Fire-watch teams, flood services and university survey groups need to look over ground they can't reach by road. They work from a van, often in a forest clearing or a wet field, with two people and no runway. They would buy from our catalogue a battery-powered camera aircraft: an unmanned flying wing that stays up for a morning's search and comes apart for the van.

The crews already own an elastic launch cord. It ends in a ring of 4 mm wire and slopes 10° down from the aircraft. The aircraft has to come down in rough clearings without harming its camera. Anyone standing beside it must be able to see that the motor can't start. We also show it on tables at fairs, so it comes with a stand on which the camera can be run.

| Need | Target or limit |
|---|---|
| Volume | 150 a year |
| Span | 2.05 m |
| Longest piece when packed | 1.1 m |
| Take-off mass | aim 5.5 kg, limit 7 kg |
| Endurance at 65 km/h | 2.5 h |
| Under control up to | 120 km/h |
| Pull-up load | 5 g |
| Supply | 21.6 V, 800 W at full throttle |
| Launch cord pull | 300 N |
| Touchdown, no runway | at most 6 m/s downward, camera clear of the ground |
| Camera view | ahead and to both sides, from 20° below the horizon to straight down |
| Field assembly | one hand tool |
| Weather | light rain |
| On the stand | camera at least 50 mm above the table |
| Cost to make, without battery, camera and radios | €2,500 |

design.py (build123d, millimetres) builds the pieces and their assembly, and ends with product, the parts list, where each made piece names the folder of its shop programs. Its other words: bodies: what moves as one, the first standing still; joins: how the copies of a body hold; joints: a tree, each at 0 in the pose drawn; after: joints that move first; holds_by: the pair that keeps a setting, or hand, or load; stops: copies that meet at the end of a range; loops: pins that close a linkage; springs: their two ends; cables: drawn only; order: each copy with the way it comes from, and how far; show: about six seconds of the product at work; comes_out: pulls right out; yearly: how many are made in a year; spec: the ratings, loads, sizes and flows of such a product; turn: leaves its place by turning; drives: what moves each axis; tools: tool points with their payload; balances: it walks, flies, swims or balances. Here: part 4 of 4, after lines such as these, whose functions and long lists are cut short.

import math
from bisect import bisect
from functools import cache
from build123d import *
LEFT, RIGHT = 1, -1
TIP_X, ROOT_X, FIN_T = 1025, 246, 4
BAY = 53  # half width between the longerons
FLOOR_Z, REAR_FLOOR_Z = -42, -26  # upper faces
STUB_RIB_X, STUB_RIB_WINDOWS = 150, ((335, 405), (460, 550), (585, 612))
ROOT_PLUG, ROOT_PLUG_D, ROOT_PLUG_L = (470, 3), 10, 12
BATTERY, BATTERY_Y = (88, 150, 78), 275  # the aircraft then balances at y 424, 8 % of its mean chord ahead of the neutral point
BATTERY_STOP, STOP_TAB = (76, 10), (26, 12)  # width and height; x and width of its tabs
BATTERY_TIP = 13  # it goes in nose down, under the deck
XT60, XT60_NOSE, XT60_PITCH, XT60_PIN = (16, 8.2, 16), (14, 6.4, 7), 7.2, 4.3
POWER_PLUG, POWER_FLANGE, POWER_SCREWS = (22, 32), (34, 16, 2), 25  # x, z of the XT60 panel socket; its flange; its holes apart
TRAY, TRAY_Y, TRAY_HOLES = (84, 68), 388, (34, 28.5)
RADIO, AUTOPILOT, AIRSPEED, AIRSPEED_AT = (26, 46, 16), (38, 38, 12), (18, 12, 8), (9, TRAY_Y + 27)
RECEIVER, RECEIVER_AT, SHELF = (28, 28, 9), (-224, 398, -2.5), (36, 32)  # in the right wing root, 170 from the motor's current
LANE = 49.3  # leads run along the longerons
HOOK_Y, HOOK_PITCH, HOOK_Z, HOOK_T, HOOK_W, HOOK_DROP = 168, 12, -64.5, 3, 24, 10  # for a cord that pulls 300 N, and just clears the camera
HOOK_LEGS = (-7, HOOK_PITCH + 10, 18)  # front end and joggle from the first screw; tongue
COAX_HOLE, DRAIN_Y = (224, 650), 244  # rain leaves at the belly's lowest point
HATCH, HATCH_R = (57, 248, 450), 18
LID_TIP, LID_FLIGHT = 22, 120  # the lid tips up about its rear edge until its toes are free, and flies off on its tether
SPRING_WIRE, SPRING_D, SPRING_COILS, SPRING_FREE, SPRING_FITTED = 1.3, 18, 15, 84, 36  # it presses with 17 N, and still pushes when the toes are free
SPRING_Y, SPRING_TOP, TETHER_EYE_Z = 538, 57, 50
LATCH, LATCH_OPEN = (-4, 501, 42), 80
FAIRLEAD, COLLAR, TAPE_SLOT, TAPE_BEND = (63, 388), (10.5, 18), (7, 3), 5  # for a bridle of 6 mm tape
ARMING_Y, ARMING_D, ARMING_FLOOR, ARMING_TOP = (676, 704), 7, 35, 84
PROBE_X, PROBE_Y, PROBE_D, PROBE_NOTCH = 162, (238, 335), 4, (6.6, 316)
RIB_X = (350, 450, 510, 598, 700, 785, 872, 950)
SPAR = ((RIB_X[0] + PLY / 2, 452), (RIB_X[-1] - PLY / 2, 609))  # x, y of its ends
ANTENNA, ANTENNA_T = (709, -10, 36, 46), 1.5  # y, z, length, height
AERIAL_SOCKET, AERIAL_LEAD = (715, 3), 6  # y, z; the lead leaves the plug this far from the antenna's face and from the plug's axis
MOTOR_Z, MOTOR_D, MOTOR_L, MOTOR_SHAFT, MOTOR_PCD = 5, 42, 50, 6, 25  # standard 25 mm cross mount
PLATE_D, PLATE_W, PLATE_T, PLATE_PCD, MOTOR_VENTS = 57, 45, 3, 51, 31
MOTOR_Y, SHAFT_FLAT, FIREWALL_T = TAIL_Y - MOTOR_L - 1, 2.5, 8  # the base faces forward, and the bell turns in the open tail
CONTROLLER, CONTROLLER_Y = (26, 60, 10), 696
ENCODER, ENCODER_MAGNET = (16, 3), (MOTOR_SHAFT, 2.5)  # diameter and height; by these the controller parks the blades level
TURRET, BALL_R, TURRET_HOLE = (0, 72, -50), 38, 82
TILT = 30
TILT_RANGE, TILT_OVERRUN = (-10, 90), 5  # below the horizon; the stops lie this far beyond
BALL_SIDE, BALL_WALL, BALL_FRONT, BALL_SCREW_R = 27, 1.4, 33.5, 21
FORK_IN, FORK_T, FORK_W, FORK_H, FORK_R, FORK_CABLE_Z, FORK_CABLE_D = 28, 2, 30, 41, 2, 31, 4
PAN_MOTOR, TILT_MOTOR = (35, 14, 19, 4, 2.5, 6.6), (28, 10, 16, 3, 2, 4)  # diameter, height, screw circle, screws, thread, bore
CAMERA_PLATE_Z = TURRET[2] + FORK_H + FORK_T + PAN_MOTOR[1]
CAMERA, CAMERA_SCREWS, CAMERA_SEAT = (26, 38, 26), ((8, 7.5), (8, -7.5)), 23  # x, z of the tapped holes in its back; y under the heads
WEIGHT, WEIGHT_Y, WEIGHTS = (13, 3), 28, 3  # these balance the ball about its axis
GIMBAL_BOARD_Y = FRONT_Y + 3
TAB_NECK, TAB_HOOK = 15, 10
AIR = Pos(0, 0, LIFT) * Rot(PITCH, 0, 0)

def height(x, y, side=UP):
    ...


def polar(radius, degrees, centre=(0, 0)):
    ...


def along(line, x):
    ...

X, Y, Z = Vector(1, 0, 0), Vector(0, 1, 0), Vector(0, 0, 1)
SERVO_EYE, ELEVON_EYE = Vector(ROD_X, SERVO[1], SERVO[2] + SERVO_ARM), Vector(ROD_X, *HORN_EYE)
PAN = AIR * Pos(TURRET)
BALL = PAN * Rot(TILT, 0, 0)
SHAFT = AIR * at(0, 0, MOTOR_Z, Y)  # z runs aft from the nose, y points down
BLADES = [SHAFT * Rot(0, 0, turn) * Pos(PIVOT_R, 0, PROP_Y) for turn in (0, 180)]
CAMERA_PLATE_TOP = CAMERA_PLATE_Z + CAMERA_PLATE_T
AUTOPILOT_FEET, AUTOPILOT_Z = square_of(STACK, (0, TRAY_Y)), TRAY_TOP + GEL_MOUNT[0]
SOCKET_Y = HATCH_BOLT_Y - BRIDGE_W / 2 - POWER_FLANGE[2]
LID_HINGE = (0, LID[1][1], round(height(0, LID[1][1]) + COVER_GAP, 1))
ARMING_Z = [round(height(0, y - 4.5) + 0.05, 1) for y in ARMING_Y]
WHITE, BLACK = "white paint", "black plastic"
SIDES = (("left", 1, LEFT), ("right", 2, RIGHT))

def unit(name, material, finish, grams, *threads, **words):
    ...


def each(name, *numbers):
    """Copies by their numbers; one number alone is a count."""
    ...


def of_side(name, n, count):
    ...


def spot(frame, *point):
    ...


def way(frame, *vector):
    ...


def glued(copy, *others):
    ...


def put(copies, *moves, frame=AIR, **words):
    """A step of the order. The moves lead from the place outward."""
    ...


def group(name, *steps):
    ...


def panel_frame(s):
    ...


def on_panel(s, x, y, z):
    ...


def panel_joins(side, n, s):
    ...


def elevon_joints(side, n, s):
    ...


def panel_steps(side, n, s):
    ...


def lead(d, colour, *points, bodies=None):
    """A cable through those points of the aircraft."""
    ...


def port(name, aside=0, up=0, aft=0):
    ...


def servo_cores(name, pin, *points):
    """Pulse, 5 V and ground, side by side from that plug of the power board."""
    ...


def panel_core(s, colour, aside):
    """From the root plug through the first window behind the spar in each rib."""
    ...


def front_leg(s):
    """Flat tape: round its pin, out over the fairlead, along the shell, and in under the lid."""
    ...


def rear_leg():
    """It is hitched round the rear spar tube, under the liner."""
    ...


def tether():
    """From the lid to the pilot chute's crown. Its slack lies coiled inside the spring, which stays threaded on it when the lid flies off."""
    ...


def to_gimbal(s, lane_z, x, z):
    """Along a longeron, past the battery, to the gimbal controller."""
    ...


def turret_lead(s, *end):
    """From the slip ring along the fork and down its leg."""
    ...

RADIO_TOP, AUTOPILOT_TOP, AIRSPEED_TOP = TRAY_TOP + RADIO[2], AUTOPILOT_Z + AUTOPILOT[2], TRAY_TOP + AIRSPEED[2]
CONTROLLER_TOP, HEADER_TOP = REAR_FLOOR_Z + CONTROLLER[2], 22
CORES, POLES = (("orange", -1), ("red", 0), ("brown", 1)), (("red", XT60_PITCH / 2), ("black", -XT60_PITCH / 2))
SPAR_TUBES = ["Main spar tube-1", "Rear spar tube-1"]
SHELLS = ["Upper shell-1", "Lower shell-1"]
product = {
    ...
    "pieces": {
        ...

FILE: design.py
        **{name: unit(f"XT60 {kind}, 60 A", "PA6", "yellow plastic", 4) for name, kind in (
            ("Power plug", "plug, female"), ("Supply header", "board header, male"), ("Supply plug", "angled plug, female"), ("Controller header", "board header, female"), ("Controller plug", "angled plug, male"))},
        "Root socket": unit("round panel socket 10 mm, 3 ways, 3 A", "PA6", BLACK, 1.5),
        "Root plug": unit("round panel plug 10 mm, 3 ways, 3 A", "PA6", BLACK, 1.8),
        "Autopilot": unit("autopilot with inertial sensors and barometer, 30.5 mm mount, 5 V 2.5 W", "ABS", "dark grey plastic", 26),
        "Airspeed sensor": unit("differential pressure sensor, 5 V", "ABS", BLACK, 4),
        "Airspeed probe": unit("pitot tube 4 mm with hose barb", "aluminium", "aluminium", 3),  # the sensor takes its static pressure from the bay
        "Satellite receiver": unit("satellite receiver with compass, 5 V", "ABS", BLACK, 14),
        "Video radio": unit("video transmitter, 12 V 6 W", "aluminium", "aluminium", 32),
        "Command radio": unit("telemetry radio modem, 5 V 3 W", "aluminium", "aluminium", 28),
        "Antenna": unit("patch antenna 36 x 46, 50 ohm", "FR4", "#b4b4b2 plastic", 4),
        "Aerial socket": unit("MCX board socket, 50 ohm", "brass", "gold", 0.4),
        "Aerial plug": unit("MCX angled plug for a 1.8 mm coaxial lead, 50 ohm", "brass", "gold", 1.2),
        "Arming socket": unit("bullet socket 4 mm, 60 A", "brass", "gold", 1.2),
        "Arming plug": unit("bullet plug 4 mm, 60 A", "brass", "gold", 1.4),
        "Arming grommet": unit("rubber grommet 3.6 x 5", "rubber", "black rubber", 0.2),
        "Fork grommet": unit("rubber grommet for a 4 mm hole, 4 x 2.5, 2 mm panel", "rubber", "black rubber", 0.1),
        "Lead bush": unit("rubber cable bush for a 5 mm hole, 5 x 3", "rubber", "black rubber", 0.1),
        "Parachute": unit("light parachute 1.7 m with pilot chute, packed by hand to 0.6 litre", "fabric", "orange plastic", 200),  # it sinks at 5.4 m/s
        "Probe cover": unit("probe cover with warning streamer", "rubber", "#f0441e plastic", 7),
        "Fin streamer": unit("warning streamer with edge clip", "fabric", "#f0441e plastic", 5),
    },
    "bodies": {
        "airframe": SHELLS,
        "pan": ["Gimbal fork-1", "Pan rotor-1", "Slip ring rotor-1", "Tilt stator-1", "Tilt axle-1", "Bearing inner ring-1", *each("Pan rotor screw", 4), *each("Tilt stator screw", 3),
                *each("Axle screw", 2), *each("Cheek cap", 2), *each("Cheek screw", 4), *each("Fork grommet", 2), "Lead bush-1"],
        "ball": ["Motor ball half-1", "Bearing ball half-1", "Tilt rotor-1", "Bearing outer ring-1", "Camera-1", "Lens bezel-1", "Window-1", *each("Tilt rotor screw", 3), *each("Ball screw", 2),
                 *each("Camera screw", 2), *each("Balance weight", WEIGHTS), "Weight screw-1"],
        "latch arm": ["Latch arm-1"],
        "lid": ["Parachute lid-1"],
        "propeller": ["Motor rotor-1", "Encoder magnet-1", "Propeller adapter-1", "Propeller yoke-1", "Propeller washer-1", "Propeller nut-1", "Spinner-1", "Spinner screw-1", *each("Adapter screw", 2), *each("Blade pivot", 2), *each("Pivot nut", 2)],
        **{f"{side} blade": [f"Blade-{n}"] for side, n, _ in SIDES},
        **{f"{side} arm": [f"Servo arm-{n}", f"Arm screw-{n}", f"Link ball-{2 * n - 1}"] for side, n, _ in SIDES},
        **{f"{side} rod": [f"Pushrod-{n}", *of_side("Link socket", n, 2), *of_side("Rod nut", n, 2)] for side, n, _ in SIDES},
        **{f"{side} elevon": [f"{side.title()} elevon-1", f"Horn-{n}", f"Horn screw-{n}", f"Horn nut-{n}", f"Link ball-{2 * n}"] for side, n, _ in SIDES},
    },
    # Screws in plain metal threads get removable threadlocker.
    # Shells and skins are closed in their forming tools, which are dowelled together. Spar tubes and sockets are bonded on one jig of two ground mandrels, so that panels interchange.
    "joins": [
        *glued("Upper shell-1", "Lower shell-1", "Front bulkhead-1", "Middle bulkhead-1", "Rear bulkhead-1", "Firewall-1", "Hinge block-1", "Probe sleeve-1", "Deck cover-1"),
        *glued("Lower shell-1", "Front bulkhead-1", "Middle bulkhead-1", "Rear bulkhead-1", "Firewall-1", "Hook block-1", "Landing pad-1", "Probe sleeve-1"),
        *glued("Floor-1", "Front bulkhead-1", "Middle bulkhead-1", "Hook block-1", *each("Battery stop", 2), *each("Tray stud", 4)),
        *glued("Rear floor-1", "Rear bulkhead-1", "Firewall-1", *each("Board stud", 4)),
        *glued("Hinge block-1", "Arming socket-1", "Arming grommet-1"),
        *glued("Receiver shelf-1", "Centre root rib-2"), *glued("Airspeed probe-1", "Probe sleeve-1"), *glued("Hook block-1", "Front bulkhead-1"),
        *[[f"{name} header-1", "Power board-1", "solder"] for name in ("Supply", "Controller")],
        *glued("Encoder magnet-1", "Motor rotor-1"), *glued("Shaft encoder-1", "Motor plate-1"),
        *glued("Slip ring-1", "Camera plate-1"), *glued("Bearing outer ring-1", "Bearing ball half-1"),
        *glued("Bearing inner ring-1", "Tilt axle-1"),  # a weak retainer, which lets the axle be drawn
        *glued("Lens bezel-1", "Window-1", "Motor ball half-1"),  # the other half comes off for the camera
        # These four sit on double-sided tape, and peel off
        *glued("Speed controller-1", "Rear floor-1"), *glued("Airspeed sensor-1", "Avionics tray-1"), *glued("Satellite receiver-1", "Receiver shelf-1"), *glued("Nose panel-1", "Nose shell-1"),
        # The knurled inserts are melted in
        ["Bridge insert-1", "Hatch bridge-1", "press"], *[[insert, "Hook block-1", "press"] for insert in each("Hook insert", 2)], *[[insert, "Nose shell-1", "press"] for insert in each("Nose insert", 3)],
        # Plugs hold by their sprung contacts, and pull out by hand
        ["Power plug-1", "Power socket-1", "press"], ["Arming plug-1", "Arming socket-1", "press"], *[[f"Root plug-{n}", f"Root socket-{n}", "press"] for n in (1, 2)],
        *[[f"{name} plug-1", f"{name} header-1", "press"] for name in ("Supply", "Controller")],
        ["Probe cover-1", "Airspeed probe-1", "press"],  # a rubber cap that is pulled off before flight
        *[[strap, held, "tie"] for strap in each("Battery strap", 2) for held in ("Battery-1", "Floor-1")],
        *[[grommet, "Gimbal fork-1", "snap"] for grommet in each("Fork grommet", 2)], ["Lead bush-1", "Gimbal fork-1", "press"],
        ["Fin streamer-1", "Fin-2", "clamp"], ["Parachute-1", "Parachute liner-1", "rests"],
        *[join for side in SIDES for join in panel_joins(*side)],
    ],

    "joints": [
        {"name": "pan", "type": "hinge", "on": "airframe", "moves": "pan", "at": spot(PAN, 0, 0, FORK_H), "axis": way(PAN, Z), "range": [-170, 170]},
        {"name": "tilt", "type": "hinge", "on": "pan", "moves": "ball", "at": spot(PAN, 0, 0, 0), "axis": way(PAN, X), "range": [end - TILT for end in TILT_RANGE]},  # straight ahead, the nose masks the view above the horizon
        {"name": "latch", "type": "hinge", "on": "airframe", "moves": "latch arm", "at": spot(AIR, *LATCH), "axis": way(AIR, -Z), "range": [0, LATCH_OPEN]},
        {"name": "lid", "type": "turn-slide", "on": "airframe", "moves": "lid", "at": spot(AIR, *LID_HINGE), "axis": way(AIR, Z), "about": way(AIR, -X),
         "range": {"turn": [0, LID_TIP], "slide": [0, LID_FLIGHT]}, "comes_out": True, "after": {"latch": LATCH_OPEN, "lid.turn": LID_TIP}},
        {"name": "propeller", "type": "hinge", "on": "airframe", "moves": "propeller", "at": spot(SHAFT, 0, 0, MOTOR_Y), "axis": way(SHAFT, Z)},
        *[{"name": f"{side} blade", "type": "hinge", "on": "propeller", "moves": f"{side} blade", "at": spot(place, 0, 0, 0), "axis": way(place, -Y), "range": [0, 90], "holds_by": "load"}
          for (side, _, _), place in zip(SIDES, BLADES)],
        *[joint for side in SIDES for joint in elevon_joints(*side)],
    ],
    "loops": [{"between": [f"{side} rod", f"{side} elevon"], "type": "ball", "at": on_panel(s, *ELEVON_EYE), "axis": way(panel_frame(s), X)} for side, _, s in SIDES],
    "stops": [
        *[{"joint": f"{side} blade", "at": angle, "between": [f"Blade-{n}", "Propeller yoke-1"]} for side, n, _ in SIDES for angle in (0, 90)],
        {"joint": "lid.turn", "at": 0, "between": ["Parachute lid-1", "Upper shell-1"]},
    ],
    "springs": [{"copy": "Lid spring-1", "from": ["airframe", spot(AIR, 0, SPRING_Y, SPRING_TOP - SPRING_FITTED)], "to": ["lid", spot(AIR, 0, SPRING_Y, SPRING_TOP)]}],
    "drives": [
        {"joint": "pan", "by": ["Pan stator-1", "Pan rotor-1"], "rated": 0.04, "peak": 0.06, "speed": 120},
        {"joint": "tilt", "by": ["Tilt stator-1", "Tilt rotor-1"], "rated": 0.02, "peak": 0.03, "speed": 120},
        {"joint": "latch", "by": ["Latch servo-1", "Latch arm-1"], "rated": 0.08, "peak": 0.25, "speed": 500},
        {"joint": "propeller", "by": ["Motor stator-1", "Motor rotor-1"], "rated": 0.5, "peak": 0.75, "speed": 51000},
        *[{"joint": f"{side} servo", "by": [f"Wing servo-{n}", f"Servo arm-{n}"], "rated": 0.23, "peak": 0.7, "speed": 400} for side, n, _ in SIDES],
    ],
    "tools": [{"on": "Window-1", "at": spot(BALL, 0, -BALL_FRONT, 0), "payload_kg": 0}],
    # Rails: each of the board's three converters has a fuse of its own, and no two of its plugs are alike
    #   21.6 V, 37 A peak: battery, XT60 plugs, shunt of the power board, arming loop, speed controller (60 A), three phases to the motor
    #   5 V, 2 A for the servos: both wing servos through the root plugs (1 A each at stall)
    #   5 V, 2 A for flight control: autopilot and its units (1.2 A) by the harness, latch servo (0.8 A); the servos' rail stands in through a diode
    #   12 V, 2.3 A for the payload alone, by a 10 A plug: gimbal controller, and from it camera and video radio
    #   speed controller: shaft encoder by its lead, which also feeds it
    #   gimbal controller: pan motor and encoder directly; tilt motor, encoder and camera through the slip ring
    #   autopilot: satellite receiver, airspeed sensor and command radio by their leads; servo and throttle pulses, volts and amperes by the harness
    #   stop: the arming loop is the speed controller's plus lead, so the motor is dead when it is pulled
    # But for the servos', signal leads have several cores in one sheath, and keyed plugs at the boards and units; each is drawn as one
    # The airspeed hose, the lid's tether and the parachute's bridle stand among them.
    # The bridle's front legs are 556 long and its rear leg 625, so that the aircraft hangs nose up by HANG and lands on its pad.
    "cables": [
        *[lead(3.5, colour, (-22 + aside, BATTERY_Y + BATTERY[1] / 2, 26), (-21 + aside, 364 - aside / 2, 27), (aside / 2, 381 - aside / 2, 30), (20 + aside, 397 - aside / 2, POWER_PLUG[1]),
               (POWER_PLUG[0] + aside, SOCKET_Y - 12, POWER_PLUG[1])) for colour, aside in POLES],
        *[lead(3.5, colour, (POWER_PLUG[0] + aside, SOCKET_Y + XT60[2], POWER_PLUG[1]), (POWER_PLUG[0] + aside, 456, POWER_PLUG[1] - 1), (36 + aside / 2, 480, 19 - aside / 2), (LANE, 510, -aside / 1.9),
               (LANE + 1, 548, -8 - aside / 1.9), (LANE + 1, 572, -10 - aside / 1.9), (49 + aside / 3, 587 + aside, -6 - aside / 3), port("battery", 13, HEADER_TOP, aside), port("battery", XT60[1] / 2, HEADER_TOP, aside))
          for colour, aside in POLES],
        lead(3.5, "red", port("controller", XT60_PITCH / 2, HEADER_TOP, XT60[1] / 2), (18, 656, 2), (9, 670, 11), (0.5, ARMING_Y[0], 26), (0, ARMING_Y[0], ARMING_FLOOR - 2), (0, ARMING_Y[0], ARMING_Z[0] - 14)),
        lead(3.5, "#f0441e", (4, CONTROLLER_Y - 24, CONTROLLER_TOP), (4, CONTROLLER_Y - 22, -6), (1, 698, 15), (0, ARMING_Y[1], ARMING_FLOOR - 4), (0, ARMING_Y[1], ARMING_Z[1] + 2), (0, ARMING_Y[1], ARMING_TOP - 14),
             (0, sum(ARMING_Y) / 2, ARMING_TOP), (0, ARMING_Y[0], ARMING_TOP - 14), (0, ARMING_Y[0], ARMING_Z[0] + 9)),
        lead(3.5, "black", port("controller", -XT60_PITCH / 2, HEADER_TOP, XT60[1] / 2), (10, 654, 0), (0, 666, -3), (-3.5, CONTROLLER_Y - 25, -10), (-4, CONTROLLER_Y - 25, CONTROLLER_TOP)),
        *[lead(3.5, colour, (6 * k, CONTROLLER_Y + 26, CONTROLLER_TOP), (1 + 6 * k, CONTROLLER_Y + 28, -8 - k), (15 + 3 * k, 734, 2 - 3.6 * k), (28, 746, MOTOR_Z - 3.7 * k), (30, MOTOR_Y - 4, MOTOR_Z - 3.7 * k),
               (26.5, MOTOR_Y + 3, MOTOR_Z - 3.7 * k), (MOTOR_D / 2, MOTOR_Y + 5.5, MOTOR_Z - 3.7 * k))
          for colour, k in (("red", -1), ("yellow", 0), ("black", 1))],
        lead(2, "white", port("throttle", 0, 5), port("throttle", 0, 8), (-8, 650, -10), (-8, 659, -18), (-8, CONTROLLER_Y - CONTROLLER[1] / 2, -21)),
        lead(1.6, "grey", (-8, CONTROLLER_Y + CONTROLLER[1] / 2, -21), (-8, 732, -20), (-6, 742, -9), (-4, 749, 0), (-3, MOTOR_Y - PLATE_T - ENCODER[1], 2)),
        *[core for _, _, s in SIDES for core in servo_cores("wing servos", 3 * s, (s * 18, 574, -11), (s * 38, 568, -14), (s * 46, 560, -16), (s * LANE, 545, -16), (s * 55, 520, -14), (s * 90, 500, -3),
                                                            (s * STUB_RIB_X, 482, 4), (s * 210, *ROOT_PLUG), (s * (ROOT_X - ROOT_PLUG_L), *ROOT_PLUG))],
        *[panel_core(s, colour, 1.2 * k) for s in (LEFT, RIGHT) for colour, k in CORES],
        *servo_cores("latch servo", 0, (-42, 596, -10), (-LANE, 570, -9), (-LANE, 535, 2), (-47, 510, 8), (-34, 502, 11), (-10, 498, 18), (9, 497, 23), (8, LATCH[1], 29), (LATCH[0] + 6.1, LATCH[1], LATCH[2] - 12)),
        lead(4, "grey", (-6, TRAY_Y + AUTOPILOT[1] / 2, AUTOPILOT_Z + 6), (-9, 419, -18), (-24, 432, -16), (-44, 441, -14), (-LANE, 458, -14), (-LANE, 500, -20), (-LANE, 540, -21), (-48, 559, -21), (-38, 569, -20),
             (-30, 574, -15), (-22, 579.5, -13.5), port("autopilot", 0, 8)),
        lead(2.4, "red", port("payload", 0, 8), port("payload", -1, 13), (-38, 609, -4), (-45, 601, -12), (-47, 590, -21), (-47, 575, -24), (-47, 555, -24.3), (-LANE, 460, -25), (-LANE, 290, -22), *to_gimbal(RIGHT, -18, -6, -8)),
        lead(2, "red", (40, TRAY_Y - 10, RADIO_TOP), (41, TRAY_Y - 12, RADIO_TOP + 6), (48, 362, -11), (LANE, 340, -10), *to_gimbal(LEFT, -8, 5, 0)),
        lead(2, "white", (-30, TRAY_Y, RADIO_TOP), (-28, TRAY_Y, -11), (-20, TRAY_Y, -5), (-12, TRAY_Y, -7), (-10, TRAY_Y, AUTOPILOT_TOP)),
        lead(2, "white", (6, TRAY_Y - 8, AUTOPILOT_TOP), (9, TRAY_Y - 8, -6), (36, 376, -3), (48, 362, 0), (LANE, 340, 2), *to_gimbal(LEFT, 2, 0, 8)),
        lead(2.4, "black", (RECEIVER_AT[0] + RECEIVER[0] / 2, RECEIVER_AT[1], 2), (-190, 395, 3), (-STUB_RIB_X, 385, 4), (-BAY, 380, 2), (-20, 380, -2), (-8, TRAY_Y - 8, -6), (-6, TRAY_Y - 8, AUTOPILOT_TOP)),
        lead(1.6, "white", (4, AIRSPEED_AT[1], AIRSPEED_TOP), (4, AIRSPEED_AT[1] - 1, -14), (4, TRAY_Y + 19, -8), (4, TRAY_Y + 12, -9), (4, TRAY_Y + 10, AUTOPILOT_TOP)),
        lead(3.5, "white", (PROBE_X, PROBE_Y[1] - 1, 0), (PROBE_X, PROBE_Y[1] + 8, 0), (STUB_RIB_X, 362, 3), (115, 378, 4), (75, 390, 3), (BAY, 396, 0), (32, 407, -5), (17, 414, -14), (13, AIRSPEED_AT[1], AIRSPEED_TOP)),
        *[lead(1.8, "black", (s * 43, TRAY_Y + RADIO[1] / 2, -28), (s * 44, 420, -28), (s * LANE, 440, -30), (s * LANE, 460, -30), (s * 51, 530, -28), (s * 51, 565, -24), (s * 51, 584, -21), (s * 51, 598, -10), (s * 56, 607, -2),
               (s * 100, 602, 1), (s * STUB_RIB_X, 599, 0.5), (s * 205, 626, -0.5), (s * COAX_HOLE[0], COAX_HOLE[1] - 3, -1.5), (s * COAX_HOLE[0], COAX_HOLE[1] + 4, -7.5), (s * 227, 685, -5), (s * 237.5, 701, 2),
               (s * (ROOT_X - ANTENNA_T - AERIAL_LEAD), AERIAL_SOCKET[0] - AERIAL_LEAD, AERIAL_SOCKET[1])) for s in (LEFT, RIGHT)],
        lead(2.4, "black", (0, GIMBAL_BOARD_Y + 3, 15), (0, 159, 21), (0, 150, 26), (0, 110, 26), (0, 82, 23), (0, TURRET[1], 15), (0, TURRET[1], CAMERA_PLATE_TOP + 1)),
        lead(2, "black", (6, GIMBAL_BOARD_Y + 3, 15), (6, 159, 21), (6, 150, 26), (4, 115, 24), (0, 96, 15), (0, TURRET[1] + 21, CAMERA_PLATE_Z + 1), (0, TURRET[1] + PAN_MOTOR[0] / 2, CAMERA_PLATE_Z - 3)),
        turret_lead(LEFT, (FORK_IN, 0, 0), (FORK_IN - 3, 0, -TILT_MOTOR[5] / 2)),
        turret_lead(RIGHT, (CAMERA[0] / 2, 0, 0)),
        front_leg(LEFT), front_leg(RIGHT), rear_leg(), tether(),
    ],
    "order": [
        group("bridge", put("Hatch bridge-1"), put("Bridge insert-1", Z * 8), put("Power socket-1", -Y * 20), put(each("Socket screw", 2), -Y * 12)),
        group("hook block", put("Hook block-1"), put(each("Hook insert", 2), -Z * 10)),
        group("rear floor", put("Rear floor-1"), put(each("Board stud", 4), -Z * 15), put(each("Stud nut", 5, 6, 7, 8), Z * 12)),
        *[group(f"{side} longeron", put(f"{side.title()} bridle anchor-1"), put(f"Anchor insert-{n}", X * s * 10), put(f"Longeron-{n}", -X * s * 5), put(f"Bridle pin-{n}", -X * s * 28)) for side, n, s in SIDES],
        *[group(f"{side} centre rib", put(f"Centre root rib-{n}"), put(f"Lock block-{n}", -X * s * 10), put(f"Root socket-{n}", -X * s * 10)) for side, n, s in SIDES],
        group("frame", put("Floor-1"), put(each("Tray stud", 4), -Z * 20), put(each("Stud nut", 4), Z * 15), put(each("Battery stop", 2), Z * 6), put(each("Keel", 2), -Z * 6),
              put("@left longeron", X * 10), put("@rear floor", -X * 10), put("@right longeron", -X * 10), put("Front bulkhead-1", -Y * 10), put("Middle bulkhead-1", Z * 130), put("Rear bulkhead-1", -Z * 100),
              put("@bridge", Z * 45), put(SPAR_TUBES, X * 310), *[put(f"Stub rib-{n}", X * s * 100) for _, n, s in SIDES],
              *[put(f"@{side} centre rib", X * s * 22) for side, _, s in SIDES], put("Receiver shelf-1", X * 8)),
        group("upper shell", put("Upper shell-1"), put("Hinge block-1", -Z * 60)),
        group("motor", put("Motor plate-1"), put(["Motor stator-1", "Motor rotor-1"], Y * 30), put(each("Motor screw", 4), -Y * 10),
              put("Encoder magnet-1", -Y * 8), put("Shaft encoder-1", -Y * 8)),
        group("board", put("Power board-1"), put(["Supply header-1", "Controller header-1"], Z * 6)),
        group("tray", put("Avionics tray-1"), put(each("Autopilot isolator", 4), Z * 10), put(each("Isolator nut", 4), -Z * 6), put("Autopilot-1", Z * 10), put(each("Autopilot screw", 4), Z * 18),
              put("Airspeed sensor-1", Z * 25)),
        group("liner", put("Parachute liner-1"), put("Latch servo-1", Z * 20), put(each("Latch servo screw", 2), Z * 12), put("Latch arm-1", Z * 6)),
        group("hatch", put("Battery hatch-1"), put(each("Hatch plate", 2), -Z * 20), put(each("Hatch screw", 4), Z * 10)),
        group("bezel", put("Lens bezel-1"), put("Window-1", Y * 6, frame=BALL)),
        group("ball", put("Motor ball half-1"), put(["Tilt stator-1", "Tilt rotor-1"], X * 15), put(each("Tilt rotor screw", 3), -X * 22), put("Camera-1", -X * 20),
              put(each("Camera screw", 2), Y * 25, frame=BALL), *[put(f"Balance weight-{WEIGHTS - k}", -X * 12) for k in range(WEIGHTS)], put("Weight screw-1", -X * 18), put("Bearing ball half-1", -X * 20),
              put(each("Ball screw", 2), -X * 35), put(["Bearing inner ring-1", "Bearing outer ring-1"], -X * 8), put("@bezel", -Y * 8, frame=BALL)),
        group("camera plate", put("Camera plate-1"), put(each("Turret isolator", 4), Z * 10), put(each("Turret nut", 4), -Z * 6)),
        group("turret", put("Gimbal fork-1"), put("Lead bush-1", X * 6), *[put(f"Fork grommet-{n}", X * s * 6) for _, n, s in SIDES],
              put(["Pan stator-1", "Pan rotor-1"], Z * 10), put(each("Pan rotor screw", 4), -Z * 60), put("@ball", -Z * 60), put(each("Tilt stator screw", 3), X * 8),
              put("Tilt axle-1", -X * 12), put(each("Axle screw", 2), -X * 8), *[step for _, n, s in SIDES for step in (put(f"Cheek cap-{n}", X * s * 10), put(of_side("Cheek screw", n, 2), X * s * 10))],
              put("@camera plate", Z * 10), put(each("Pan stator screw", 4), Z * 8), put(["Slip ring-1", "Slip ring rotor-1"], Z * 16)),
        group("nose", put("Nose shell-1"), put("Nose insert-1", Z * 8), put(each("Nose insert", 2, 3), -Z * 8), put("Gimbal controller-1", Y * 10), put(each("Gimbal controller screw", 4), Y * 10), put("@turret", -Z * 90),
              put(each("Hanger screw", 4), Z * 35), put("Nose panel-1", Z * 30)),
        *[step for side in SIDES for step in panel_steps(*side)],
        *[group(f"{side} fin", put(f"Fin-{n}"), put(f"Antenna-{n}", -X * s * 5), put(f"Aerial socket-{n}", -X * s * 8)) for side, n, s in SIDES],
        group("cradle", put("Cradle side-1"), put(each("Cradle cross plate", 2), Z * (TAB_HOOK + 0.5), -X * 20, frame=Pos()), put("Cradle side-2", -Z * (TAB_HOOK + 0.5), -X * 20, frame=Pos())),

        put("Lower shell-1"), put("@hook block", Z * 70), put("@frame", Z * 70), put("Firewall-1", Z * 45),
        put([f"{side.title()} {run} tape-1" for side, _, _ in SIDES for run in ("body", "stub")], Z * 30), put("@upper shell", Z * 70),
        put(["Left fairing-1", "Right fairing-1", "Deck cover-1"], Z * 60), put("Satellite receiver-1", Z * 5, -X * 45), put("Landing pad-1", -Z * 30), put("Launch hook-1", -Z * 10), put(each("Hook screw", 2), -Z * 15),
        put("Probe sleeve-1", -Y * 40), put("Airspeed probe-1", -Y * 55), put(["Arming socket-1", "Arming grommet-1"], Z * 18),
        put("Speed controller-1", Z * 26, Y * 155), put("@motor", Y * 70), put(each("Motor plate screw", 4), Y * 65),
        put("Propeller adapter-1", Y * 16), put("Adapter screw-1", -Z * 10), put("Adapter screw-2", Z * 10), put("Propeller yoke-1", Y * 25), put("Propeller washer-1", Y * 14), put("Propeller nut-1", Y * 14),
        *[step for _, n, s in SIDES for step in (put(f"Blade-{n}", X * s * 15), put(f"Blade pivot-{n}", Z * s * 22), put(f"Pivot nut-{n}", -Z * s * 6))], put("Spinner-1", Y * 40), put("Spinner screw-1", Y * 45),
        put("@tray", Z * 40, -Y * 5, Z * 75), put(["Video radio-1", "Command radio-1"], Z * 110), put(each("Tray nut", 4), Z * 110),
        put("@board", Z * 95), put(["Supply plug-1", "Controller plug-1"], Z * 80), put(each("Standoff", 4), Z * 90), put("@liner", Z * 120), put(each("Liner screw", 4), Z * 55),
        put("Parachute-1", Z * 115), put("Lid spring-1", Z * 45), put("Parachute lid-1", (0, -4, 0.5), Z * 40, aside={"Latch arm-1": way(AIR, 0, -16, 0)}),  # the latch arm is turned open for it
        put("@nose", -Y * 60), put(each("Nose screw", 2), -Z * 15), put("Deck bolt-1", Z * 18),
        put("@cradle", -Z * 60, frame=Pos()), put(["Main joiner-1", "Rear joiner-1"], X * 700), *[put(f"@{side} fin", X * s * 210) for side, _, s in SIDES], *[put(f"@{side} panel", X * s * 210) for side, _, s in SIDES],
        put(each("Lock screw", 2), -Z * 15), *[put(f"Aerial plug-{n}", -X * s * 8) for _, n, s in SIDES],
        put("Battery-1", (0, *polar(76, BATTERY_TIP)), Z * 100, turn={"at": spot(AIR, 0, BATTERY_Y - BATTERY[1] / 2, FLOOR_Z + BATTERY_STOP[1]), "axis": way(AIR, X), "angle": BATTERY_TIP}),
        put(each("Battery strap", 2), in_place="threaded"),  # they lie in the floor's slots beforehand, and are closed here
        put("Power plug-1", -Y * 15, Z * 50),
        put("@hatch", (0, 8, 0.4), Z * 40, turn={"at": spot(AIR, 0, HATCH[1], 61), "axis": way(AIR, X), "angle": 2.5}), put("Hatch bolt-1", Z * 15),
        put("Arming plug-1", Z * 10), put("Probe cover-1", -Y * 25), put("Fin streamer-1", Z * 105),
    ],
    "show": [
        {"move": {"left servo": 28, "right servo": -28, "pan": 90, "tilt": 30}, "seconds": 1},
        {"move": {"left servo": -28, "right servo": 28, "pan": -90, "tilt": -35}, "seconds": 1.2},
        {"move": {"propeller": 1440, "left servo": 0, "right servo": 0, "pan": 0, "tilt": 55}, "seconds": 2, "steady": True},
        {"move": {"left blade": 90, "right blade": 90, "latch": LATCH_OPEN}, "seconds": 0.8},
        {"move": {"lid.turn": LID_TIP}, "seconds": 0.4},
        {"move": {"lid.slide": LID_FLIGHT}, "seconds": 0.6},
    ],
    "spec": {
        "size": [2 * TIP_X, None, None], "volts": 21.6, "watts": 800,  # at full throttle; 150 W in cruise
        "grams": 5500 + 1050,  # and an estimate for the cradle; in ABS and plywood the aircraft comes to 6.3 kg
        "work": [{"drive": f"{side} servo", "by": "motor", "out": f"{side} elevon", "travel": 40, "newtons": 145, "rated": 230} for side, _, _ in SIDES],  # hinge moment at 120 km/h
        "loads": [
            {"on": "Launch hook-1", "newtons": 300, "way": way(AIR, 0, *polar(1, 190)), "at": spot(AIR, 0, HOOK_Y + HOOK_LEGS[1] + HOOK_T, HOOK_Z - HOOK_DROP + HOOK_T)},
            *[{"on": f"{side.title()} bridle anchor-1", "newtons": 350, "way": way(AIR, Y), "at": spot(AIR, s * FAIRLEAD[0], FAIRLEAD[1] + 2, height(*FAIRLEAD) - 4)} for side, _, s in SIDES],  # the canopy opens at 65 km/h
            *[{"on": f"Spar web-{n}", "newtons": 100, "way": way(AIR, Z), "at": on_panel(s, RIB_X[3], along(SPAR, RIB_X[3]), 0)} for _, n, s in SIDES],  # a panel's lift at 5 g
        ],
    },
}
